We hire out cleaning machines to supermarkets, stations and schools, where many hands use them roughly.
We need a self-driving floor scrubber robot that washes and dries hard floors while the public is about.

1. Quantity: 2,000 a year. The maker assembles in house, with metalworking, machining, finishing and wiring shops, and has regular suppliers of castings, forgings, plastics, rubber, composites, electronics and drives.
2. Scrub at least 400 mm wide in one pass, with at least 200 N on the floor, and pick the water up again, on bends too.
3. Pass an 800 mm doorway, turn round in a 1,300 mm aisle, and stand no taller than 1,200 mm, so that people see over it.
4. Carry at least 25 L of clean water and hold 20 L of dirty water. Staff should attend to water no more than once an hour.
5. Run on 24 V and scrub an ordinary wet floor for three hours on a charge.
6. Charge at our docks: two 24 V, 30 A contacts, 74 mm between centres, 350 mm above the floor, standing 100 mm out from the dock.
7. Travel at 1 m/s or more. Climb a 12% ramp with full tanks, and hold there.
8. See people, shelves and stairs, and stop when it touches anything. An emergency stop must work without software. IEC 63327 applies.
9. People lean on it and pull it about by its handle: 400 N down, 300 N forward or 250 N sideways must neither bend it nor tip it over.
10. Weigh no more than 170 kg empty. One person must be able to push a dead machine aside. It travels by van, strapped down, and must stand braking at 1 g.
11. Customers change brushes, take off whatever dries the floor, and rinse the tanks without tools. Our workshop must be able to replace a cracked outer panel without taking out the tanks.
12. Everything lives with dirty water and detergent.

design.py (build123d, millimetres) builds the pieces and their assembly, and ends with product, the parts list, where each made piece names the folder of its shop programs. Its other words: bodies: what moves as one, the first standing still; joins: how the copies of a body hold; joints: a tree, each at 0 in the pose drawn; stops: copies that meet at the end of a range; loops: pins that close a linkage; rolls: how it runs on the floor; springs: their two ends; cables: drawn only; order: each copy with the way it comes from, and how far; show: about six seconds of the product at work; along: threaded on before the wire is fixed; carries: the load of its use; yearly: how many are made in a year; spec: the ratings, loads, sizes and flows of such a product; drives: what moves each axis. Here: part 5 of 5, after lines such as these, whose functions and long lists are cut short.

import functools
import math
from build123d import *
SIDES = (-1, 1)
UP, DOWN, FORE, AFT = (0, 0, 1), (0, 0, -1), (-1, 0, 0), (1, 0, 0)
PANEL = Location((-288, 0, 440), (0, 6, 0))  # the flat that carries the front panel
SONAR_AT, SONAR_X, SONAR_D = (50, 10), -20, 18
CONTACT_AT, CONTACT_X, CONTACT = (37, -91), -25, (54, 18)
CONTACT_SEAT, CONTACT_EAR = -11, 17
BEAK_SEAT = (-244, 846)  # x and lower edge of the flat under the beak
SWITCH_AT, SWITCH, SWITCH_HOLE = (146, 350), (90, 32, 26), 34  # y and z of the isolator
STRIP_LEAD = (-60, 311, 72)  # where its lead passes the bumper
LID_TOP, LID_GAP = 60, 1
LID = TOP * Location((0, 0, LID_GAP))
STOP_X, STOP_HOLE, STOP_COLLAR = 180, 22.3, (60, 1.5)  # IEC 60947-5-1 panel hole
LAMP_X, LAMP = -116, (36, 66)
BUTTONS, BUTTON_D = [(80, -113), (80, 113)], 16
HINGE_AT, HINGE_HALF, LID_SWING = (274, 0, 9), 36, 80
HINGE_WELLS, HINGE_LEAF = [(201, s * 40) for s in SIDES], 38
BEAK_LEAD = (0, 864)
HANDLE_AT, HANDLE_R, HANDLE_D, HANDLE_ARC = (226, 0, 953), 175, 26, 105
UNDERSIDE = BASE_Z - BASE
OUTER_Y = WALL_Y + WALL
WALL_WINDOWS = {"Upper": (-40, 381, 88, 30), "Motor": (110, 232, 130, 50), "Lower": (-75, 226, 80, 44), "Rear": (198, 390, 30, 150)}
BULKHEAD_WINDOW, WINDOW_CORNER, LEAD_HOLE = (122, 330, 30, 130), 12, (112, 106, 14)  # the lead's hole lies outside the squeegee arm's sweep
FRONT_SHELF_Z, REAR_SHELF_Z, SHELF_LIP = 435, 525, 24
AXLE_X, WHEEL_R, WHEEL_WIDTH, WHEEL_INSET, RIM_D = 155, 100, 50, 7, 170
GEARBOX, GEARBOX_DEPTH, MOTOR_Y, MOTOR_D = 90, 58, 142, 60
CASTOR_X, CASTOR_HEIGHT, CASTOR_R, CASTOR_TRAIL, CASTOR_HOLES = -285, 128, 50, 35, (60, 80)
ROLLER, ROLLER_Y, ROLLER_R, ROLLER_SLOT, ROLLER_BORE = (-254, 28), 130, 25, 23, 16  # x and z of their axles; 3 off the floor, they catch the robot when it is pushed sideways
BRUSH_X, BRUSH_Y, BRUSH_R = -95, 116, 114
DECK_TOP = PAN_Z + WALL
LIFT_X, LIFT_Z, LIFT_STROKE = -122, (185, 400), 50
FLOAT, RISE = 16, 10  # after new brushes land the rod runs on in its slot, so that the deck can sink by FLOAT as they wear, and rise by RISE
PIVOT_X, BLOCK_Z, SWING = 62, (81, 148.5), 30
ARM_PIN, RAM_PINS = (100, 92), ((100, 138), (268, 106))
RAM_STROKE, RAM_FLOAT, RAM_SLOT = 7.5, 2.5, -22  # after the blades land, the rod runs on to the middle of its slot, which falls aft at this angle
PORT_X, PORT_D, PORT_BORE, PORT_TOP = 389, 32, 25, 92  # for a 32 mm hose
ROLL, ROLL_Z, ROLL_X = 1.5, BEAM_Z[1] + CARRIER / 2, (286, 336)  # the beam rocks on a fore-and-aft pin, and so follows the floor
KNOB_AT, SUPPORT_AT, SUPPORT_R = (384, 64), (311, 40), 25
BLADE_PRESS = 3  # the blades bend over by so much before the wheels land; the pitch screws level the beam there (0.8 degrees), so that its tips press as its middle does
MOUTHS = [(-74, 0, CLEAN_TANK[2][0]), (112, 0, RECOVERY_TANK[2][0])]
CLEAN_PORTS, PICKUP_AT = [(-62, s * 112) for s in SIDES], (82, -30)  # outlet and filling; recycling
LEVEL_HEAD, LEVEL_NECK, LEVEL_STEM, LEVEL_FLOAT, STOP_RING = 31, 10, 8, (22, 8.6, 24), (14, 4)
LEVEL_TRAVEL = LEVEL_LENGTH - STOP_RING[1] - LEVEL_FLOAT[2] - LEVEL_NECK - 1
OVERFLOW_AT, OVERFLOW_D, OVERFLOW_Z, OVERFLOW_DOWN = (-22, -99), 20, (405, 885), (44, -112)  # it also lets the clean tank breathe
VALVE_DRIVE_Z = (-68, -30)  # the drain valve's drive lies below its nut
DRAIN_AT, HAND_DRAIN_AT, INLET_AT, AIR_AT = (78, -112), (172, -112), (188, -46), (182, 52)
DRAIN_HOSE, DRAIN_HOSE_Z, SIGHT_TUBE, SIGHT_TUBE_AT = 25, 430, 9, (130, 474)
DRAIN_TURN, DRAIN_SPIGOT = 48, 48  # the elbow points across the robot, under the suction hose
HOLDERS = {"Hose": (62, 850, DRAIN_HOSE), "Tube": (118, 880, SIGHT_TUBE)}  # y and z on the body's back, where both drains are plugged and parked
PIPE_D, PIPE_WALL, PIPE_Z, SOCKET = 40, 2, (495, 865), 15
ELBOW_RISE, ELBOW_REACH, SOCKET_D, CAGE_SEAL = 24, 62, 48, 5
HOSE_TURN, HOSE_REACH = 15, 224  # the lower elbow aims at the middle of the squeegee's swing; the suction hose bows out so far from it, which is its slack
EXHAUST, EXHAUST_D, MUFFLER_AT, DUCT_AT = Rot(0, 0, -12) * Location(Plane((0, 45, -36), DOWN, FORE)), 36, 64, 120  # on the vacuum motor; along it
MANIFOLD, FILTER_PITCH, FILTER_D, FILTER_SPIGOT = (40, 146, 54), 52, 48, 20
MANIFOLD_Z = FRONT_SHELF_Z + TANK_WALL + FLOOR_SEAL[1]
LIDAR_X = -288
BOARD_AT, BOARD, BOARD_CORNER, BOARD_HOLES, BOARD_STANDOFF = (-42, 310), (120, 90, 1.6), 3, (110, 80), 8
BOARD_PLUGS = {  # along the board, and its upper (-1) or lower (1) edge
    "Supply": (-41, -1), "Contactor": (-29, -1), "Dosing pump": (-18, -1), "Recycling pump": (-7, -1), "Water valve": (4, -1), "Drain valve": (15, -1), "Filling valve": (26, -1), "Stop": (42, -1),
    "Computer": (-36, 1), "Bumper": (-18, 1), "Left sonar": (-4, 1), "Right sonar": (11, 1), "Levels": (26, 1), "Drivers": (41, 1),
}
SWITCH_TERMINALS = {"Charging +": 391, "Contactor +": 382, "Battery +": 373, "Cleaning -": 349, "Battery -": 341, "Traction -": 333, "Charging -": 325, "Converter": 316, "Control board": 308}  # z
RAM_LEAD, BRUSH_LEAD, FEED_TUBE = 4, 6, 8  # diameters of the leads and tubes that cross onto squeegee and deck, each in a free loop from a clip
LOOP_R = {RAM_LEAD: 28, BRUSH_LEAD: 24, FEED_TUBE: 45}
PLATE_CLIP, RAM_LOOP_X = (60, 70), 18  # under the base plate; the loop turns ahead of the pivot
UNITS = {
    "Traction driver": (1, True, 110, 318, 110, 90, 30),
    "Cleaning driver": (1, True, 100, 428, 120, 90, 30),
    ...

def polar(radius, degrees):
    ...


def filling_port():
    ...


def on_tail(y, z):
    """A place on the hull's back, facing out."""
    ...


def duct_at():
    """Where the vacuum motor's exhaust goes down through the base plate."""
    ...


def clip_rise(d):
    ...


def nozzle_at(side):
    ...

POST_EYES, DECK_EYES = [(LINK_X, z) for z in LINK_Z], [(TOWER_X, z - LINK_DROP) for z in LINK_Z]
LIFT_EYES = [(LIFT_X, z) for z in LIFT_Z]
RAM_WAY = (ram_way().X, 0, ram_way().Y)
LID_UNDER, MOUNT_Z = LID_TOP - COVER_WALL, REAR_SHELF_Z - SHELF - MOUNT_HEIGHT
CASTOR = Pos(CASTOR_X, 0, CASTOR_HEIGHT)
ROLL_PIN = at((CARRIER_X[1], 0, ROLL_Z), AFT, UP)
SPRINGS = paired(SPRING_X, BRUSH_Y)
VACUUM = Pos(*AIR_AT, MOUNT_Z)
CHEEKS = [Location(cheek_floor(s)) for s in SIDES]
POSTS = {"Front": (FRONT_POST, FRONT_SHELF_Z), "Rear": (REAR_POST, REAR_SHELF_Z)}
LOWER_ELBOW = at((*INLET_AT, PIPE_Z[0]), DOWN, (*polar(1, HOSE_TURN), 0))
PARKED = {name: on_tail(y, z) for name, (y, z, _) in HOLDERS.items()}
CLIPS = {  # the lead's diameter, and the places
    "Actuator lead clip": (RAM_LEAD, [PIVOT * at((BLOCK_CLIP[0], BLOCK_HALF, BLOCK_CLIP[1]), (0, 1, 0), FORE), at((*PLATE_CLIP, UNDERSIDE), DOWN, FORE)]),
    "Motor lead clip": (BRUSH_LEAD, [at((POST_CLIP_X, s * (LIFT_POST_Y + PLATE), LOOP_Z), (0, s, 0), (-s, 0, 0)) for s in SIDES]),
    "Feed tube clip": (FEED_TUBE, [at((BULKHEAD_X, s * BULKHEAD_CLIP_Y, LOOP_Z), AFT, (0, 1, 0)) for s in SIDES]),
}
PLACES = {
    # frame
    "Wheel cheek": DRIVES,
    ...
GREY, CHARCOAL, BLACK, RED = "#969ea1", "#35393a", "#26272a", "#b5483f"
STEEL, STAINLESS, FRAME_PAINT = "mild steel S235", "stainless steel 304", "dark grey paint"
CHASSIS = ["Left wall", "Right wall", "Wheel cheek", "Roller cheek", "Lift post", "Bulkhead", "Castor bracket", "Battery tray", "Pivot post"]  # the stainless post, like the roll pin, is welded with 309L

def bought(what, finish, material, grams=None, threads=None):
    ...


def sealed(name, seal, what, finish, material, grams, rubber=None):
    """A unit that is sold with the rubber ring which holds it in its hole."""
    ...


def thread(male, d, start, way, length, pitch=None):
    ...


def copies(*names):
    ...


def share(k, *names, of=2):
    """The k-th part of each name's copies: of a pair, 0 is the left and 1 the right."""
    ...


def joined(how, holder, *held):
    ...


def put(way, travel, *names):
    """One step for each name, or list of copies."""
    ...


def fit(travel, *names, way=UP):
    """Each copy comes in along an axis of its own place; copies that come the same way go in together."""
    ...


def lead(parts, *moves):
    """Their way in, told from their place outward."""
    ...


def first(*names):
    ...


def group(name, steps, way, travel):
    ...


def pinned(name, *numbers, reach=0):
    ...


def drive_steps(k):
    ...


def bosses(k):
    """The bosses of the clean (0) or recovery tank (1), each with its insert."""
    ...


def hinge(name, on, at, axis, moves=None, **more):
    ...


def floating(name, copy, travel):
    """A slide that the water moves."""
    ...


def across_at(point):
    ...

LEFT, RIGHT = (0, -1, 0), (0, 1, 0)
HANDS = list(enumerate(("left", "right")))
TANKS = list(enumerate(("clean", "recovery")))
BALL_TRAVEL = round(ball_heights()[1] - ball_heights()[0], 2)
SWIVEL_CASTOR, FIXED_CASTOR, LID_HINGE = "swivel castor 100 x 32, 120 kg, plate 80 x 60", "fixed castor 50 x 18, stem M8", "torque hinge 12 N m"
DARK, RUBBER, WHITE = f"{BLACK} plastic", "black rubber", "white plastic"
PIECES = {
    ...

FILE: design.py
    **sealed("Panel camera", "Panel camera seal", "colour camera 14, USB 5 V 1 W", "#101214 plastic", "PC", 15),
    **sealed("Colour camera", "Camera bezel", "colour camera 38, USB 5 V 1 W", "#101214 plastic", "PC", 30),
    **sealed("Range sensor", "Range seal", "time-of-flight range sensor 5 V 1 W", "#4e5253 plastic", "PC", 30),
    **sealed("Sonar", "Sonar ring", "ultrasonic sensor 18, 5 V", "#c9cdce plastic", "PC", 12, "#c9cdce rubber"),
    "Dock contact": bought("charging contact 30 A in its insulator", "#363729 paint", "copper", 70),
    "Contact strip": bought("safety edge, rubber profile with two contacts and an 8.2 kOhm end resistor", f"{BLACK} rubber", "rubber EPDM", 300),
    "Touchscreen": bought("touchscreen 9 inch, 12 V 8 W", "#4e5253 plastic", "glass", 620),
    "Stop button": bought("emergency stop button 22 mm, head 40, two NC contacts", "#c8321e plastic", "PA6", 60, [thread(True, 22, (0, 0, 0), DOWN, 14, 1.5)]),
    "Stop collar": bought("legend ring 60 for a stop button", "#c9b98a plastic", "PC"),
    "Stop nut": bought("panel nut M22x1.5", DARK, "PA6", threads=[thread(False, 22, (0, 0, 0), UP, 4, 1.5)]),
    "Push button": bought("push button 16 mm, one NO contact", f"{CHARCOAL} plastic", "PA6", 15, [thread(True, BUTTON_D, (0, 0, 0), DOWN, 14, 1)]),
    **dict.fromkeys(("Button nut", "Port nut"), bought("panel nut M16x1", DARK, "PA6", threads=[thread(False, BUTTON_D, (0, 0, 0), UP, 4, 1)])),
    "Status lamp": bought("LED status lamp 5 V 2 W", "#c4c9ca plastic", "PC", 25),
    "Hinge base": bought(LID_HINGE, "black paint", STAINLESS),
    "Hinge leaf": bought(LID_HINGE, "black paint", STAINLESS, threads=[thread(False, 5, (*p, HINGE_LEAF), DOWN, 5) for p in HINGE_WELLS]),
}

BODIES = {
    "frame": ["Base plate-1"],
    **{f"{hand} wheel": share(k, "Drive sleeve", "Axle", "Drive wheel", "Drive tyre", "Bearing inner ring", "Bearing spacer", "Sleeve key", "Wheel key", "Wheel washer", "Wheel screw, thread lock", "Axle circlip") for k, hand in HANDS},
    "castor swivel": copies("Castor fork"),
    "castor wheel": copies("Castor wheel"),
    **{f"{hand} roller": share(k, "Front roller") for k, hand in HANDS},
    "lower link": share(0, "Lift link", "Link bush"),
    "upper link": share(1, "Lift link", "Link bush"),
    "deck": copies("Deck plate", "Deck tower", "Link pin", "Link clip", "Deck spring", "Lower seat screw, thread lock", "Splash skirt", "Skirt screw, thread lock", "Nozzle", "Brush motor", "Brush motor screw, thread lock") + share(0, "Spring seat"),
    "lift actuator": copies("Lift actuator"),
    "brush lift": copies("Lift actuator rod", "Slot pin", "Slot clip", "Slot spacer"),
    **{f"{hand} brush": share(k, "Brush shaft", "Brush hub", "Disc brush", "Hub key", "Hub washer", "Hub screw, thread lock") for k, hand in HANDS},
    "squeegee swing": copies("Swing block", "Swing bush", "Block pin", "Block clip") + share(0, "Arm pin", "Arm clip", "Actuator lead clip") + share(0, "Clip screw, thread lock", of=6),
    "squeegee": copies("Squeegee arm", "Arm bush", "Roll block", "Roll screw, thread lock", "Roll bush", "Support fork", "Setting nut", "Support nut"),
    "squeegee roll": copies("Squeegee carrier", "Roll pin", "Roll circlip", "Squeegee beam", "Front blade", "Rear blade", "Front strap", "Rear strap", "Strap screw", "Squeegee knob", "Hose cuff"),
    "squeegee actuator": copies("Squeegee actuator"),
    "squeegee lift": copies("Squeegee actuator rod", "Arm spacer") + share(1, "Arm pin", "Arm clip"),
    **{f"{hand} support wheel": share(k, "Support wheel") for k, hand in HANDS},
    "float ball": copies("Float ball"),
    **{f"{name} float": share(k, "Level float") for k, name in TANKS},
    "lid": copies("Lid", "Lid bracket", "Bracket screw", "Hinge leaf", "Leaf screw", "Screen gasket", "Touchscreen", "Screen screw", "Stop button", "Stop collar", "Stop nut", "Status lamp", "Push button", "Button nut") + share(1, "Colour camera", "Camera bezel"),
}

JOINS = [
    *joined("weld", "Base plate-1", *CHASSIS),
    *joined("weld", "Bulkhead-1", "Lift post", "Body bracket"),
    *joined("weld", "Front shelf-1", "Rear shelf"),
    *([f"{name} foot-1", f"{name} post-1", "weld"] for name in POSTS),
    *joined("weld", "Top frame-1", "Front post", "Rear post"),
    *joined("weld", "Deck plate-1", "Deck tower"),
    *(join for k, _ in HANDS for join in [
        *joined("press", f"Bearing housing-{k + 1}", share(k, "Shaft seal")),
        *joined("press", f"Axle-{k + 1}", share(k, "Bearing inner ring")),
        *joined("snap", f"Axle-{k + 1}", share(k, "Axle circlip")),
        *joined("press", f"Lift link-{k + 1}", share(k, "Link bush")),
        *joined("snap", f"Brush hub-{k + 1}", share(k, "Disc brush")),
        *joined("weld", f"Pipe flange-{k + 1}", share(k, "Standpipe")),
    ]),
    *joined("press", "Swing block-1", "Swing bush"),
    *joined("press", "Squeegee arm-1", "Arm bush"),
    *joined("press", "Roll block-1", "Roll bush"),
    *joined("weld", "Squeegee carrier-1", "Roll pin"),
    *joined("snap", "Roll pin-1", "Roll circlip"),
    *joined("press", "Squeegee beam-1", "Hose cuff"),
    *joined("weld", "Clean tank-1", share(0, "Tank boss", "Hatch boss"), "Tank connector", "Overflow flange"),
    *joined("weld", "Overflow flange-1", "Overflow pipe"),
    *joined("weld", "Recovery tank-1", share(1, "Tank boss", "Hatch boss"), "Pickup connector", "Drain connector", "Pipe flange"),
    *([seal, tank, "press"] for seal, tank in zip(copies("Level seal"), copies("Clean tank", "Recovery tank"))),
    *joined("rests", "Recovery tank-1", "Sieve"),
    *joined("press", "Pickup connector-1", "Pickup strainer"),
    *joined("press", "Standpipe-1", "Pipe elbow"),  # their clips squeeze the sockets onto the pipe
    *([clip, elbow, "clamp"] for clip, elbow in zip(copies("Elbow clip"), copies("Pipe elbow"))),
    *joined("press", "Standpipe-2", "Cage seal"),
    *([f"{name} stopper-1", f"{name} holder-1", "snap"] for name in HOLDERS),
    *joined("press", "Vacuum motor-1", "Muffler"),  # the clip squeezes its socket onto the spigot
    *joined("clamp", "Muffler-1", "Muffler clip"),
    *joined("press", "Left wall-1", share(0, "Upper edging", "Rear edging")),
    *joined("press", "Right wall-1", share(1, "Upper edging", "Rear edging"), "Motor edging", "Lower edging"),
    *joined("press", "Bulkhead-1", "Bulkhead edging"),
    *joined("press", "Base plate-1", "Lead grommet"),
    *([stud, socket, "snap"] for stud, socket in zip(copies("Panel stud"), copies("Stud socket"))),
    *joined("press", "Filter manifold-1", "Filter seal"),
    *joined("glue", "Bumper-1", "Contact strip"),
    *joined("glue", "Lid-1", "Screen gasket", "Status lamp"),
    *joined("press", "Front panel-1", "Panel camera seal", share(0, "Sonar ring")),
    *joined("press", "Rear cover-1", share(1, "Sonar ring")),
    *joined("press", "Body-1", "Range seal", "Stud socket", share(0, "Camera bezel")),
    *joined("press", "Lid-1", share(1, "Camera bezel")),
]

JOINTS = [
    *(hinge(f"{hand} wheel", "frame", (AXLE_X, SIDES[k] * OUTER_Y, WHEEL_R), LEFT) for k, hand in HANDS),
    hinge("castor swivel", "frame", CASTOR.position, UP),
    hinge("castor wheel", "castor swivel", (CASTOR_X + CASTOR_TRAIL, 0, CASTOR_R), LEFT),
    *(hinge(f"{hand} roller", "frame", (ROLLER[0], SIDES[k] * ROLLER_Y, ROLLER[1]), LEFT) for k, hand in HANDS),
    hinge("lower link", "frame", across_at(POST_EYES[0]), LEFT),
    hinge("upper link", "frame", across_at(POST_EYES[1]), LEFT),
    hinge("deck", "lower link", across_at(DECK_EYES[0]), LEFT),
    hinge("lift actuator", "frame", across_at(LIFT_EYES[1]), LEFT),
    {"name": "brush lift", "type": "slide", "on": "lift actuator", "moves": "brush lift", "at": across_at(LIFT_EYES[0]), "axis": list(UP), "range": [-FLOAT, LIFT_STROKE]},
    *(hinge(f"{hand} brush", "deck", (BRUSH_X, SIDES[k] * BRUSH_Y, DECK_TOP), (0, 0, SIDES[k])) for k, hand in HANDS),
    hinge("squeegee swing", "frame", (PIVOT_X, 0, BLOCK_Z[1]), UP, range=[-SWING, SWING], holds_by="load"),  # the floor's drag steers it; lifted, its hose draws it to the middle
    hinge("squeegee", "squeegee swing", across_at(ARM_PIN), LEFT),
    hinge("squeegee roll", "squeegee", ROLL_PIN.position, AFT, range=[-ROLL, ROLL], holds_by="load", after={"squeegee lift": RAM_STROKE}),  # the floor levels it; lifted, it hangs level under its pin
    hinge("squeegee actuator", "squeegee swing", across_at(RAM_PINS[0]), LEFT),
    {"name": "squeegee lift", "type": "slide", "on": "squeegee actuator", "moves": "squeegee lift", "at": across_at(RAM_PINS[1]), "axis": [-c for c in RAM_WAY], "range": [-RAM_FLOAT, RAM_STROKE]},
    *(hinge(f"{hand} support wheel", "squeegee", (SUPPORT_AT[0], SIDES[k] * SUPPORT_AT[1], SUPPORT_R + BLADE_PRESS), LEFT) for k, hand in HANDS),
    floating("float ball", "Float ball-1", BALL_TRAVEL),
    *(floating(f"{name} float", f"Level float-{k + 1}", LEVEL_TRAVEL) for k, name in TANKS),
    hinge("lid", "frame", (LID * Pos(*HINGE_AT)).position, RIGHT, range=[0, LID_SWING], holds_by=["Hinge base-1", "Hinge leaf-1"]),
]

THROUGH_MOUTH = (0, 0, SOCKET + 0.5), (-66, 0, 0), (0, 0, 180)  # elbow and shut-off pull off their pipes for rinsing
ORDER = [
    # chassis, welded and coated
    *first("Base plate-1"),
    *put(UP, 300, "Left wall", "Right wall", "Lift post"), *put(FORE, 40, "Bulkhead", "Body bracket"), *put(DOWN, 60, "Wheel cheek", "Roller cheek", "Castor bracket", "Pivot post"), *put(UP, 360, "Battery tray"),
    *fit(14, *(f"{name} edging" for name in (*WALL_WINDOWS, "Bulkhead")), "Lead grommet"),
    # drives and castor
    *drive_steps(0), *drive_steps(1),
    *put(DOWN, 40, copies("Castor plate", "Castor fork", "Castor wheel")), *fit(24, "Castor screw"), *fit(13, "Castor nut"),
    *(step for k, hand in HANDS for step in group(f"{hand} roller", [*first(*share(k, "Front roller")), *fit(30, share(k, "Roller sleeve"))], DOWN, 60)), *fit(52, "Roller screw"), *fit(16, "Roller nut"),
    # the brush deck goes in from below as one unit, and hangs on three pins
    *fit(20, share(1, "Spring seat"), "Upper seat screw, thread lock"),
    *group("deck", [
        *first("Deck plate-1"), *put(UP, 180, "Deck tower", "Splash skirt"), *fit(20, "Skirt screw, thread lock", "Nozzle", share(0, "Spring seat"), "Lower seat screw, thread lock", "Deck spring"),
        *(step for k in (0, 1) for step in group(f"link {k + 1}", [*first(f"Lift link-{k + 1}"), *fit(8, share(k, "Link bush"))], FORE, 160)), *pinned("Link", 1, 2),
        *put(UP, 90, copies("Lift actuator", "Lift actuator rod")), *put(AFT, 90, "Slot spacer"), *pinned("Slot", 1),
        *(step for k, _ in HANDS for step in put(UP, 60, share(k, "Brush motor", "Brush shaft"))),
        *fit(20, "Brush motor screw, thread lock"), *fit(12, "Hub key", way=AFT), *put(DOWN, 45, "Brush hub", "Hub washer", "Hub screw, thread lock"),
    ], DOWN, 400),
    *put(UP, 30, "Post spacer"), *pinned("Post", 1, 2, reach=220), *pinned("Post", 3), *put(DOWN, 25, "Disc brush"),
    # squeegee
    *group("swing block", [*first("Swing block-1"), *fit(20, "Swing bush")], DOWN, 80), *fit(20, "Pivot washer", "Pivot screw, thread lock"),
    *put(AFT, 60, copies("Squeegee actuator", "Squeegee actuator rod")), *pinned("Block", 1),
    *fit(20, *(share(k, "Swing buffer", "Buffer core") for k, _ in HANDS)), *fit(42, "Buffer screw, thread lock"),
    *group("squeegee arm", [
        *first("Squeegee arm-1"), *fit(8, "Arm bush"), *group("roll block", [*first("Roll block-1"), *fit(20, "Roll bush")], AFT, 60), *fit(22, "Roll screw, thread lock"),
        *(step for k, hand in HANDS for step in group(f"{hand} support", [*first(*share(k, "Support fork", "Support wheel")), *put(UP, 30, share(k, "Setting nut"))], DOWN, 26)), *fit(18, "Support nut"),
        *group("carrier", [*first("Squeegee carrier-1"), *put(FORE, 20, "Roll pin")], AFT, 70), *fit(30, "Roll circlip", way=FORE),
    ], DOWN, 70),
    *put(UP, 25, "Arm spacer"), *pinned("Arm", 1, 2),
    # pumps and electrics
    *fit(70, *UNITS, "Main switch", "Unit screw, thread lock"),
    *fit(20, "Board spacer", "Control board", "Board screw", "Computer", "Computer screw, thread lock", "Lidar", "Lidar screw", "Cover spacer"), *fit(40, "Board hood", "Hood screw, nylon patch"),
    *fit(14, *CLIPS, "Clip screw, thread lock"),
    # the tanks get all their welded fittings and a leak test, and are then set on their shelves; the posts go on over them
    {"group": "clean tank", "steps": [*first("Clean tank-1"), *bosses(0), *put(DOWN, 14, "Tank connector", "Overflow flange"), *put(DOWN, 490, "Overflow pipe")]},
    {"group": "recovery tank", "steps": [*first("Recovery tank-1"), *bosses(1), *put(DOWN, 28, "Pickup connector", "Drain connector", "Pipe flange"), *put(DOWN, 380, "Standpipe")]},
    *group("cradle", [
        *first("Front shelf-1"), *put(UP, 40, "Rear shelf"), *put(UP, 540, ["@clean tank"], ["@recovery tank"]), *fit(20, "Tank washer", "Tank screw, thread lock"),
        *group("posts", [*first("Top frame-1"), *put(DOWN, 40, "Front post", "Rear post", "Front foot", "Rear foot")], UP, 540), *fit(14, "Foot screw, thread lock"),
        *put(UP, 540, "Floor seal"), *group("manifold", [*first("Filter manifold-1"), *fit(18, "Manifold plug")], UP, 540),
        *put(DOWN, 40, "Manifold nipple", "Drain valve"), *put(UP, 460, "Pickup strainer"),
        {"group": "upper elbow", "steps": [*first("Pipe elbow-1"), *put(DOWN, 14, ["Elbow clip-1"])]},
        *lead(["@upper elbow"], *THROUGH_MOUTH), *lead(copies("Float cage", "Cage seal", "Float ball"), *THROUGH_MOUTH),
        *fit(20, "Vacuum mount"), *group("vacuum", [*first("Vacuum motor-1", "Inlet seal-1"), *group("muffler", [*first("Muffler-1"), *fit(14, "Muffler clip", way=DOWN)], (VACUUM * EXHAUST).z_axis.direction, 20)], DOWN, 130), *fit(18, "Vacuum screw, thread lock"),
        *group("lower elbow", [*first("Pipe elbow-2"), *put(UP, 14, ["Elbow clip-2"])], DOWN, 20), *put(DOWN, 40, "Drain elbow"),
    ], UP, 150),
    *fit(14, "Shelf screw, thread lock"),
    # the battery slides in from behind
    *put(AFT, 350, "Battery"), *lead(["Battery bar-1"], (0, 0, 6), (80, 0, 0)), *put(DOWN, 240, "Battery rod"), *fit(15, "Battery nut"),
    # bumper, body and covers
    *group("bumper", [*first("Bumper-1"), *put(FORE, 60, "Contact strip")], FORE, 380), *fit(14, "Bumper screw"),
    {"group": "front panel", "steps": [*first("Front panel-1"), *fit(24, "Dock contact", copies("Panel camera", "Panel camera seal"), way=DOWN), *fit(12, "Panel stud", way=DOWN), *fit(24, "Contact screw", *(share(k, "Sonar", "Sonar ring", of=4) for k in (0, 1)))]},
    *group("body", [
        *first("Body-1"), *fit(30, copies("Range sensor", "Range seal"), share(0, "Colour camera", "Camera bezel")), *fit(16, "Cheek camera", way=DOWN), *fit(14, "Cheek camera screw"),
        *put(FORE, 40, "Beak camera"), *fit(16, "Beak camera screw"), *put(FORE, 120, "Beak"), *fit(22, "Beak screw"), *fit(10, "Stud socket", way=DOWN),
        *fit(16, "Hose holder", "Tube holder", "Holder screw"),
    ], UP, 820),
    *fit(16, "Body screw, thread lock"), *put(-PANEL.x_axis.direction, 60, ["@front panel"]), *put(AFT, 40, "Handle sleeve", "Handle"), *fit(28, "Handle screw, thread lock"),
    *group("rear cover", [*first("Rear cover-1"), *fit(30, share(1, "Sonar", "Sonar ring"), "Filling port"), *fit(50, "Brake release", "Port nut")], AFT, 420), *fit(14, "Rear cover screw"),
    *put(LEFT, 120, "Left cover"), *put(RIGHT, 120, "Right cover"), *fit(14, "Side cover screw"),
    *group("squeegee", [*first("Squeegee beam-1"), *put(FORE, 30, "Front blade", "Front strap"), *put(AFT, 30, "Rear blade", "Rear strap"), *fit(14, "Strap screw")], AFT, 220),
    *fit(28, "Squeegee knob", "Hose cuff"), *(step for name, place in PARKED.items() for step in put(place.z_axis.direction, 40, f"{name} stopper")),
    # filters, hatches and lid
    *fit(540, *(share(k, "Filter element", "Filter seal", of=3) for k in range(3))), *put(UP, 500, *(share(k, "Level sensor", "Level seal", "Level float") for k, _ in TANKS)), *fit(150, "Sieve", "Hatch gasket"), *lead(["Tank hatch-1"], (0, 0, 4), (18, 0, 0), (0, 0, 150)), *put(UP, 150, ["Tank hatch-2"]), *fit(30, "Hatch knob"),
    *put(LID.z_axis.direction, 30, copies("Hinge base", "Hinge leaf")), *fit(18, "Hinge screw, thread lock"),
    *group("lid", [
        *first("Lid-1"), *fit(30, "Screen gasket", "Touchscreen", way=DOWN), *fit(16, "Screen screw"),
        *fit(50, "Stop collar", "Stop button", "Stop nut", "Push button", "Button nut", "Status lamp", share(1, "Colour camera", "Camera bezel")),
        *put(-LID.z_axis.direction, 50, "Lid bracket"), *fit(18, "Bracket screw"),
    ], LID.z_axis.direction, 60),
    *fit(30, "Leaf screw"),
]


def cable(d, finish, *course):
    """Straight runs between the points, joined by bends of a little over three diameters. A body's name holds for the points after it, and so does a number, which is a wider radius."""
    body, radius, marks, radii = "frame", 3.2 * d, [], []
    for item in course:
        if isinstance(item, str):
            body = item
        elif isinstance(item, (int, float)):
            radius = item
        else:
            marks.append((body, Vector(item)))
            radii.append(radius)
    ways = [(b - a).normalized() for (_, a), (_, b) in zip(marks, marks[1:])]
    points = [(*marks[0], ways[0])]
    for (body, corner), radius, before, after in zip(marks[1:], radii[1:], ways, ways[1:]):
        reach = radius * math.tan(math.radians(before.get_angle(after)) / 2)
        points += [(body, corner - before * reach, before), (body, corner + after * reach, after)] if reach > 0.5 else [(body, corner, after)]
    points.append((*marks[-1], ways[-1]))
    return {"d": d, "finish": finish, "through": [[body, [round(c, 1) for c in point], [round(c, 3) for c in way]] for body, point, way in points]}


def cores(*route):
    """A red and a black wire, side by side along a route."""
    beside = lambda s: [item if isinstance(item, str) else Vector(item) + Vector(1, 1, 1) * 0.7 * s for item in route]
    return [cable(1.8, finish, *beside(s)) for s, finish in zip(SIDES, (PLUS, MINUS))]


def plug(name, z):
    """From a plug of the control board up or down to the level z."""
    along, edge = BOARD_PLUGS[name]
    x, y = BOARD_AT[0] + along, OUTER_Y + BOARD_STANDOFF + 5
    return (x, y, BOARD_AT[1] - edge * (BOARD[1] / 2 - 2)), (x, y, z)


def crossing(name, z, y):
    """From an upper plug through the wall's window to y."""
    start, top = plug(name, z)
    return start, top, (top[0], y, z)


def in_lid(*points):
    return [(LID * Pos(*p)).position for p in points]


def in_panel(*points):
    return [(PANEL * Pos(*p)).position for p in points]


def in_cheek(k, *points):
    return [(CHEEKS[k] * Pos(*p)).position for p in points]


def climb(y, gap):
    """Up the dry channel behind the recovery tank."""
    return (298, y + 25, 480), (298, y + 25, 540), (250, y, 900), (250, y, 946 + gap), (204, y, 946 + gap), *in_lid((206, y, 10))


def to_switch(name):
    z = SWITCH_TERMINALS[name]
    return (250, 110, z), (250, SWITCH_AT[0] - SWITCH[1] / 2, z)


def service_loop(y):
    """A free turn in the lid's hollow, tied only at its ends: it holds 170 of slack, and the lid takes 80 of it as it opens."""
    side, inward = math.copysign(1, y), abs(y) - 56
    fore, aft, out = 148 + inward, 206 - inward, side * (100 - inward)
    return "lid", *in_lid((fore, y, 11), (fore, out, 13), (aft, out, 19), (aft, y, 26), (128, y, 26))


def in_clip(name, k):
    d, places = CLIPS[name]
    return tuple((places[k] * Pos(0, 0, clip_rise(d))).position)


def ram_loop():
    """Down through the grommet to the clip under the base plate, in a free U ahead of the pivot to the clip on the swing block, and in a bow under the buffer to the actuator."""
    moving, fixed = (in_clip("Actuator lead clip", k) for k in (0, 1))
    to_clip = (*LEAD_HOLE[:2], 240), (*LEAD_HOLE[:2], 147), (fixed[0] + 18, *fixed[1:]), fixed
    loop = LOOP_R[RAM_LEAD], (RAM_LOOP_X, *fixed[1:]), (RAM_LOOP_X, *moving[1:]), "squeegee swing", moving
    bow = 4 * RAM_LEAD, (moving[0] + 12, *moving[1:]), "squeegee actuator", (120, 52, 111), (140, 45, 128), (140, 15, 130)
    return *to_clip, *loop, *bow


def brush_loop(k):
    """Down the lift post to its clip, and in a free arch onto the brush motor."""
    (x, y, z), motor = in_clip("Motor lead clip", k), (BRUSH_X, SIDES[k] * BRUSH_Y)
    return (x - 24, y, 414), (x - 24, y, z), (x, y, z), LOOP_R[BRUSH_LEAD], (x + 58, y, z), "deck", (*motor, z - 10), (*motor, 262)


def feed_loop(k):
    """Down the bulkhead to its clip, and in a free bow to the base plate's hole, through which the deck draws it."""
    (x, y, z), side = in_clip("Feed tube clip", k), SIDES[k]
    nozzle, down = nozzle_at(side), (x, y - side * 32)
    return (*down, 384), (*down, z), (x, y, z), LOOP_R[FEED_TUBE], (x, y + side * 96, z), (*nozzle, 200), "deck", (*nozzle, DECK_TOP + 18)


def along_left(z):
    """From the computer aft, between the left wall and the drain hoses."""
    return (-235, -62, z), (-235, -122, z), (-70, -120, z), (-30, -152, z), (175, -152, z), (212, -114, z)


def to_lid(z, y):
    """On up behind the recovery tank, and round the hinge."""
    return *along_left(z), (274, -114, z), (280, y - 38, 420), (298, y - 22, 480), (298, y - 22, 540), (250, y, 900), (250, y, 950), (204, y, 950), *in_lid((206, y, 10)), *service_loop(y)


def in_release(*points):
    return [(PLACES["Brake release"][0] * Pos(*p)).position for p in points]


def to_stopper(name, below):
    """Up the body's back into the end cuff."""
    return [(PLACES[f"{name} stopper"][0] * Pos(0, 0, z)).position for z in (-below, 0)]


def to_contact(side):
    """From a dock contact round the computer and through the bulkhead."""
    return *in_panel((CONTACT_SEAT, side * 25, CONTACT_AT[1]), (17, side * 25, CONTACT_AT[1])), (-278, side * 80, 360), (-240, side * 122, 378)


def from_cleaning(z, y):
    """From the cleaning driver in through the wall's rear window."""
    return (160, 194, z), (196, 194, z), (196, y, z)


def between_tanks(shift):
    """From the board down through a drip loop, then up the notch between the two tanks."""
    return *plug("Levels", 246), (32, 197 + shift, 246), (32, 197 + shift, 410), (15, 196, 450 + shift), (15, 196, 560), (15, 150 - shift, 870)


PLUS, MINUS, LOOM, SIGNAL, WATER = "red rubber", "black rubber", "grey rubber", "#3b5f8a rubber", "#7fb2d6 rubber"

# Rails
#   24 V, 60 Ah, 50 A and 100 A for 10 s: battery > plug > isolator and 63 A fuse (10 mm2). Its minus bar takes every return.
#   Charging, 30 A: dock contacts > charge module (ideal diode, 40 A fuse) > isolator; the diode keeps the contacts dead away from the dock.
#   24 V drives: isolator > contactor > traction driver (2 x 10 A, 2 x 20 A at peak torque) and cleaning driver (brushes 2 x 8 A, 2 x 21 A at peak torque;
#   vacuum 12 A; actuators 2 x 3 A). All peaks together come to 100 A, for a start's few seconds.
#   24 V controls, 3 A: isolator (5 A fuse) > control board > contactor coil, and through the board's relay two pumps and three valves, each on a low-side switch.
#   12 V, 10 A: isolator (10 A fuse) > converter > computer > lidar and touchscreen. 5 V: the computer's for cameras, lamp, range sensor and front sonars,
#   the touchscreen's for the lid's buttons, the control board's own for level sensors, side sonars and safety edge.
# Mean draw on a wet floor, 470 W for 3 h: vacuum throttled to 160, brushes at half load 2 x 80, traction 60, computer and sensors 55, pumps, valves and coils 35.
#   With vacuum and brushes at their ratings it is 730 W, for 2 h.
# Motors and brakes: each wheel's cable carries phases, Hall sensors, encoder and brake from the traction driver; brushes, vacuum and both actuators
#   (with their potentiometers) hang on the cleaning driver. CAN runs from the computer through the control board to both drivers.
# Stop: the button's two NC contacts and the safety edge's monitor lie in series with the coils of contactor and relay, so either cuts every drive, pump and valve,
#   and the brakes fall in. The monitor opens when the edge is pressed, and when its end resistor is lost. The knob at the back lifts the brakes without power.
# Filling: the valve shuts without power, and when the clean tank's float is up; the overflow takes what a failed valve lets by.
# Leads and tubes that cross onto the deck and the squeegee are made for flexing, and are clipped where their loops begin.
# Plugs, hose clips, cable ties and the tees behind the dosing pump and the filling valve are left out
CABLES = [
    # power
    cable(6, PLUS, (298, 65, 364), (298, 100, 364), *to_switch("Battery +")),
    cable(6, MINUS, (298, 65, 340), (298, 100, 340), *to_switch("Battery -")),
    cable(6, PLUS, (130, 125, 382), (130, 104, 382), *to_switch("Contactor +")),
    cable(6, PLUS, (153, 150, 356), (198, 150, 356), (198, 194, 358), (165, 194, 358)),
    cable(6, PLUS, (153, 150, 382), (198, 150, 392), (198, 194, 392), (160, 194, 392)),
    cable(6, MINUS, (165, 194, 333), (198, 194, 333), (198, 110, 333), *to_switch("Traction -")),
    cable(6, MINUS, (160, 194, 412), (198, 194, 412), (198, 110, 349), *to_switch("Cleaning -")),
    cable(6, MINUS, *to_contact(-1), (-190, -122, 378), (-140, -118, 394), (-104, -76, 404), (-8, -60, 402), (-8, 110, 402), (-8, 152, 380), (22, 152, 380)),
    cable(6, PLUS, *to_contact(1), (-90, 122, 384), (-24, 158, 356), (22, 158, 356)),
    cable(6, PLUS, (36, 158, 386), (36, 158, 414), (150, 150, 414), (215, 110, 391), *to_switch("Charging +")),
    cable(6, MINUS, (64, 158, 386), (64, 158, 406), (165, 140, 406), (210, 104, 325), *to_switch("Charging -")),
    cable(5, LOOM, (30, 150, 316), (30, 96, 316), (215, 96, 316), *to_switch("Converter")),
    cable(5, LOOM, (10, 150, 290), (10, 132, 290), (10, 132, 345), (-170, 122, 362), (-245, 122, 362), (-245, 62, 362)),
    cable(4, LOOM, *plug("Supply", 368), (-74, 193, 382), (-74, 100, 382), (-20, 96, 345), (20, 96, 308), (215, 96, 308), *to_switch("Control board")),
    # motors
    cable(7, LOOM, (155, 196, 273), (155, 196, 235), (155, 170, 235)),

    cable(7, LOOM, (80, 196, 273), (80, 196, 232), (80, 150, 232), (-34, 150, 232), (-34, -MOTOR_Y, 232), (127, -MOTOR_Y, 232)),
    cable(BRUSH_LEAD, LOOM, *from_cleaning(444, 155), (60, 155, 430), (20, 150, 420), (-40, 140, 412), *brush_loop(1)),
    cable(BRUSH_LEAD, LOOM, *from_cleaning(452, 155), (60, 155, 438), (24, 146, 414), (-22, 130, 414), (-22, -70, 414), *brush_loop(0)),
    cable(4, LOOM, *from_cleaning(436, 150), (60, 150, 424), (10, 140, 410), (-50, 60, 400), (-115, 60, 368), "lift actuator", (-115, 19, 368)),
    cable(RAM_LEAD, LOOM, *from_cleaning(418, 150), (215, 122, 400), (215, 122, 260), (190, 100, 240), *ram_loop()),
    cable(6, LOOM, *from_cleaning(427, 91.5)),
    # control board
    *cores(*crossing("Contactor", 375, 145), (-20, 145, 339), (96, 150, 339), (96, 150, 352), (107, 150, 352)),
    *cores(*crossing("Dosing pump", 375, -200), (-30, -200, 366), (-30, -200, 341)),
    *cores(*crossing("Recycling pump", 374, -188), (-20, -188, 364), (125, -188, 364), (125, -200, 341)),
    *cores(*crossing("Water valve", 373, -191), (32, -191, 373), (32, -191, 282), (10, -191, 282)),
    *cores(*crossing("Drain valve", 380, 80), (-27, 0, 398), (114, -70, 398), (114, -112, 430), (114, -112, REAR_SHELF_Z + VALVE_DRIVE_Z[0])),
    *cores(*crossing("Filling valve", 374, 98), (-16, 82, 382), (106, -70, 382), (106, -125, 400), (106, -143, 400)),
    cable(3, SIGNAL, *between_tanks(0), (15, 135, 908), (-120, 124, 906), (-162, 70, 907), (-162, LEVEL_HEAD / 2, 907)),
    cable(3, SIGNAL, *between_tanks(4), (15, 123, 890), (15, 123, 940), (160, 123, 941), (200, 60, 942), (200, LEVEL_HEAD / 2, 942)),
    cable(3, SIGNAL, *plug("Drivers", 252), (60, 191, 252), (60, 191, 273)),
    cable(3, SIGNAL, (150, 196, 363), (150, 196, 383)),
    cable(4, SIGNAL, *plug("Computer", 232), (-78, 165, 232), (-150, 165, 232), (-170, 122, 290), (-235, 122, 290), (-235, 62, 290)),
    *cores(*plug("Bumper", 215), (-60, 158, 215), (-62, 156, 145), (-60, 280, 145), (-60, 280, STRIP_LEAD[2]), Vector(STRIP_LEAD) + Vector(0, 4, 0)),
    cable(2.5, SIGNAL, *plug("Right sonar", 241), (40, 186, 241), (60, 186, 262), (219, 186, 262), (219, 186, 420), (199, 185, 455), (199, 184.5, 478), (204, 192, 478)),
    cable(2.5, SIGNAL, *plug("Left sonar", 241), (40, 189, 241), (60, 189, 265), (223, 186, 266), (223, 186, 424), (206, 188, 440), (206, 150, 440), (256, 100, 404), (256, -100, 404), (202, -150, 450), (202, -186, 450), (199, -184.5, 478), (204, -192, 478)),
    cable(4, SIGNAL, *plug("Stop", 367), (-12, 193, 382), (-12, 97, 390), (215, 97, 396), (270, 100, 420), *climb(60, 8), *service_loop(60), *in_lid((128, 24, 24), (STOP_X - 6, 9, 24))),
    # computer
    cable(5, SIGNAL, (-240, 0, 247), (-240, 0, 186), (LIDAR_X + 25, 0, 186)),
    cable(6, LOOM, *to_lid(350, -56), *in_lid((70, -56, 16), (70, -56, LID_UNDER - 18))),
    cable(3, SIGNAL, *to_lid(358, -61), *in_lid((96, -64, 26), (60, -66, 12), (-150, -30, 14), (-207, -30, 14), (-207, -13, 14))),
    *cores(*to_lid(342, -51), *in_lid((70, -44, 16), (LAMP_X, 0, 18), (LAMP_X, 0, LID_TOP - 10))),
    cable(3, SIGNAL, *along_left(364), (284, -105, 364), (290, -94, 430), (300, -66, 480), (300, -66, 540), (284, -34, 790), (283, 0, 815), (283, 0, 838)),
    cable(3, SIGNAL, (BEAK_SEAT[0], *BEAK_LEAD), (-229, 0, 864), (-229, 26, 855), (-252, 36, 600), (-270, 36, 440), (-260, 36, 405), (-260, 36, 377)),
    cable(3, SIGNAL, (-261, 0, 776), (-246, 0, 776), (-246, -26, 760), (-254, -36, 600), (-270, -36, 440), (-260, -36, 405), (-260, -36, 377)),
    *(cable(3, SIGNAL, *in_cheek(k, (-30, -s * 10, -12), (-30, -s * 24, -12)), (-230, s * 55, 760), (-250, s * 56, 600), (-268, s * 56, 440), (-255, s * 60, 405), (-255, s * 60, 377)) for k, s in enumerate(SIDES)),
    cable(3, SIGNAL, *in_panel((6, 0, 151), (17, 0, 148), (14, 8, 100)), (-272, 10, 440), (-260, 10, 405), (-260, 10, 377)),
    *(cable(2.5, SIGNAL, *in_panel((-8, s * 44, SONAR_AT[1]), (12, s * 44, SONAR_AT[1])), (-276, s * 44, 415), (-262, s * 46, 402), (-262, s * 46, 377)) for s in SIDES),
    # Bowden cables from the release knob to the brakes' levers
    cable(5, "black rubber", *in_release((-3, 0, -44), (-3, 0, -76)), (250, 4, 420), (236, -30, 408), (186, -104, 378), (160, -134, 374), (AXLE_X - 25, -MOTOR_Y, 372), (AXLE_X - 25, -MOTOR_Y, 332)),
    cable(5, "black rubber", *in_release((3, 0, -44), (3, 0, -70)), (256, 96, 436), (210, 126, 408), (AXLE_X + 25, MOTOR_Y, 400), (AXLE_X + 25, MOTOR_Y, 332)),
    # the lid's buttons, on the touchscreen's inputs
    *(core for s in SIDES for core in cores("lid", *in_lid((20, s * 98, 44), (20, s * 113, 44), (BUTTONS[0][0] - 8, s * 113, 44)))),
    # hoses: clean tank, strainer, valve, pump, brushes; recovery tank, pump, filters
    cable(9, WATER, (*CLEAN_PORTS[0], 413), (*CLEAN_PORTS[0], 383), (-46, -150, 383), (-46, -207, 383), (40, -203, 404), (95, -203, 404)),
    cable(9, WATER, (145, -193, 402), (180, -193, 402), (180, -194, 272), (10, -194, 272)),
    cable(9, WATER, (-30, -201, 262), (-72, -201, 262), (-72, -201, 292)),
    *(cable(FEED_TUBE, WATER, (-72, -201, 352), (-72, -201, 384), (-72, -140, 384), *way, *feed_loop(k)) for k, way in enumerate(([], [(-90, -80, 392), (-90, 90, 392)]))),
    cable(9, WATER, (*PICKUP_AT, 503), (*PICKUP_AT, 407), (196, -110, 407), (196, -197, 425), (196, -200, 250), (78, -201, 250), (78, -201, 292)),
    cable(9, WATER, (78, -201, 352), (78, -201, 384), (-20, -201, 384), (-20, -140, 388), (-44, -110, 356), (-62, -50, 356), (-74, 0, 366), (-74, 0, 403)),
    # filling port, valve, clean tank; the clear tube off this hose is vented at its cap, shows the level, and drains the tank when it is laid down
    cable(9, WATER, *((filling_port() * Pos(0, 0, -back)).position for back in (28, 60)), (200, -60, 394), (172, -156, 400), (120, -156, 400)),
    cable(9, WATER, (80, -156, 400), (44, -156, 400), (30, -40, 392), (10, 70, 390), (*CLEAN_PORTS[1], 383), (*CLEAN_PORTS[1], 413)),
    cable(SIGHT_TUBE, WATER, (26, -12, 392), (70, -12, 404), (215, -12, 402), (268, 40, 410), (282, 72, 452), *((on_tail(*SIGHT_TUBE_AT) * Pos(0, 0, z)).position for z in (-36, 36)), *to_stopper("Tube", 200)),
    # the recovery tank is emptied by hand through the hose at the back, or by its valve over the dock's gully
    cable(DRAIN_HOSE, "black rubber", *(Vector(*HAND_DRAIN_AT, DRAIN_HOSE_Z) + Vector(*polar(far, DRAIN_TURN)) for far in (DRAIN_SPIGOT, 300)), *to_stopper("Hose", 120)),
    cable(DRAIN_HOSE, "black rubber", (*DRAIN_AT, 455), (*DRAIN_AT, 120)),
    # overflow and exhaust, both open to the floor; suction, a ribbed stretch hose, long enough to bend on three diameters over the squeegee's whole swing and lift
    cable(OVERFLOW_D, "black rubber", (*OVERFLOW_AT, OVERFLOW_Z[0]), (*OVERFLOW_AT, 335), (*OVERFLOW_DOWN, 265), (*OVERFLOW_DOWN, 140)),
    cable(EXHAUST_D, "black rubber", (*duct_at(), 423), (*duct_at(), 150)),
    cable(PORT_D, "black rubber", "squeegee roll", (PORT_X, 0, PORT_TOP + 18), (PORT_X, 0, 150), "frame", *((LOWER_ELBOW * Pos(far, 0, ELBOW_RISE)).position for far in (HOSE_REACH, ELBOW_REACH))),
]

product = {
    "name": "Autonomous floor scrubber robot",
    "yearly": 2000,
    "pieces": PIECES,
    "bodies": BODIES,
    "joins": JOINS,
    "joints": JOINTS,
    "loops": [
        {"between": ["upper link", "deck"], "at": across_at(DECK_EYES[1]), "axis": list(LEFT)},
        {"between": ["brush lift", "deck"], "at": across_at(LIFT_EYES[0]), "axis": list(LEFT)},
        {"between": ["squeegee lift", "squeegee"], "at": across_at(RAM_PINS[1]), "axis": list(LEFT)},
    ],
    "stops": [
        *({"joint": "squeegee swing", "at": SIDES[k] * SWING, "between": ["Swing block-1", f"Swing buffer-{k + 1}"]} for k, _ in HANDS),
        *({"joint": "float ball", "at": end, "between": ["Float ball-1", "Float cage-1"]} for end in (0, BALL_TRAVEL)),
        *({"joint": f"{name} float", "at": end, "between": share(k, "Level float", "Level sensor")} for k, name in TANKS for end in (0, LEVEL_TRAVEL)),
        {"joint": "lid", "at": LID_SWING, "between": ["Hinge leaf-1", "Hinge base-1"]},
    ],
    "springs": [{"copy": f"Deck spring-{k + 1}", "from": ["deck", [*p, DECK_TOP]], "to": ["frame", [*p, UNDERSIDE]]} for k, p in enumerate(SPRINGS)],
    "drives": [
        *({"joint": f"{hand} wheel", "by": share(k, "Drive motor", "Drive sleeve"), "rated": 15, "peak": 30, "speed": 690, "brake": True} for k, hand in HANDS),
        *({"joint": f"{hand} brush", "by": share(k, "Brush motor", "Brush shaft"), "rated": 4.5, "peak": 12, "speed": 1620} for k, hand in HANDS),
        {"joint": "brush lift", "by": copies("Lift actuator", "Lift actuator rod"), "rated": 750, "peak": 1000, "speed": 12, "brake": True},
        {"joint": "squeegee lift", "by": copies("Squeegee actuator", "Squeegee actuator rod"), "rated": 400, "peak": 600, "speed": 3, "brake": True},
    ],
    "rolls": {"along": list(FORE), "wheels": [*([f"{hand} wheel", f"Drive tyre-{k + 1}"] for k, hand in HANDS), ["castor wheel", "Castor wheel-1"], *([f"{hand} support wheel", f"Support wheel-{k + 1}"] for k, hand in HANDS)]},
    "carries": [{"on": ["Clean tank-1"], "newtons": 300}, {"on": ["Recovery tank-1"], "newtons": 240}],
    "cables": CABLES,
    "order": ORDER,
    "show": [
        {"move": {"lid": LID_SWING}, "seconds": 0.8},
        {"move": {"lid": 0, "brush lift": LIFT_STROKE, "squeegee lift": RAM_STROKE}, "seconds": 0.9},
        {"move": {"roll": 200}, "seconds": 0.6},
        {"move": {"brush lift": 0, "squeegee lift": 0}, "seconds": 0.7},
        {"move": {"roll": 600, "left brush": 1440, "right brush": 1440, "squeegee swing": 20}, "seconds": 1.2, "steady": True},
        {"move": {"roll": 1000, "left brush": 2880, "right brush": 2880, "squeegee swing": -20}, "seconds": 1.2, "steady": True},
        {"move": {"roll": 1250, "left brush": 3960, "right brush": 3960, "squeegee swing": 0}, "seconds": 0.8},
    ],
    "spec": {
        "size": [810, 700, 1070], "grams": 149000, "volts": 24, "watts": 470, "run_hours": 3,
        "flows": [{"of": "water", "bar": 1, "in": [MOUTHS[0][0], 0, FRONT_SHELF_Z - 26], "out": [MOUTHS[0][0], FILTER_PITCH, MANIFOLD_Z + MANIFOLD[2] + 10], "bore": 6}],
        "loads": [{"on": "Handle-1", "newtons": newtons, "way": list(way), "at": [HANDLE_AT[0] + HANDLE_R, 0, HANDLE_AT[2]]} for newtons, way in ((400, DOWN), (300, FORE), (250, RIGHT))],
    },
}
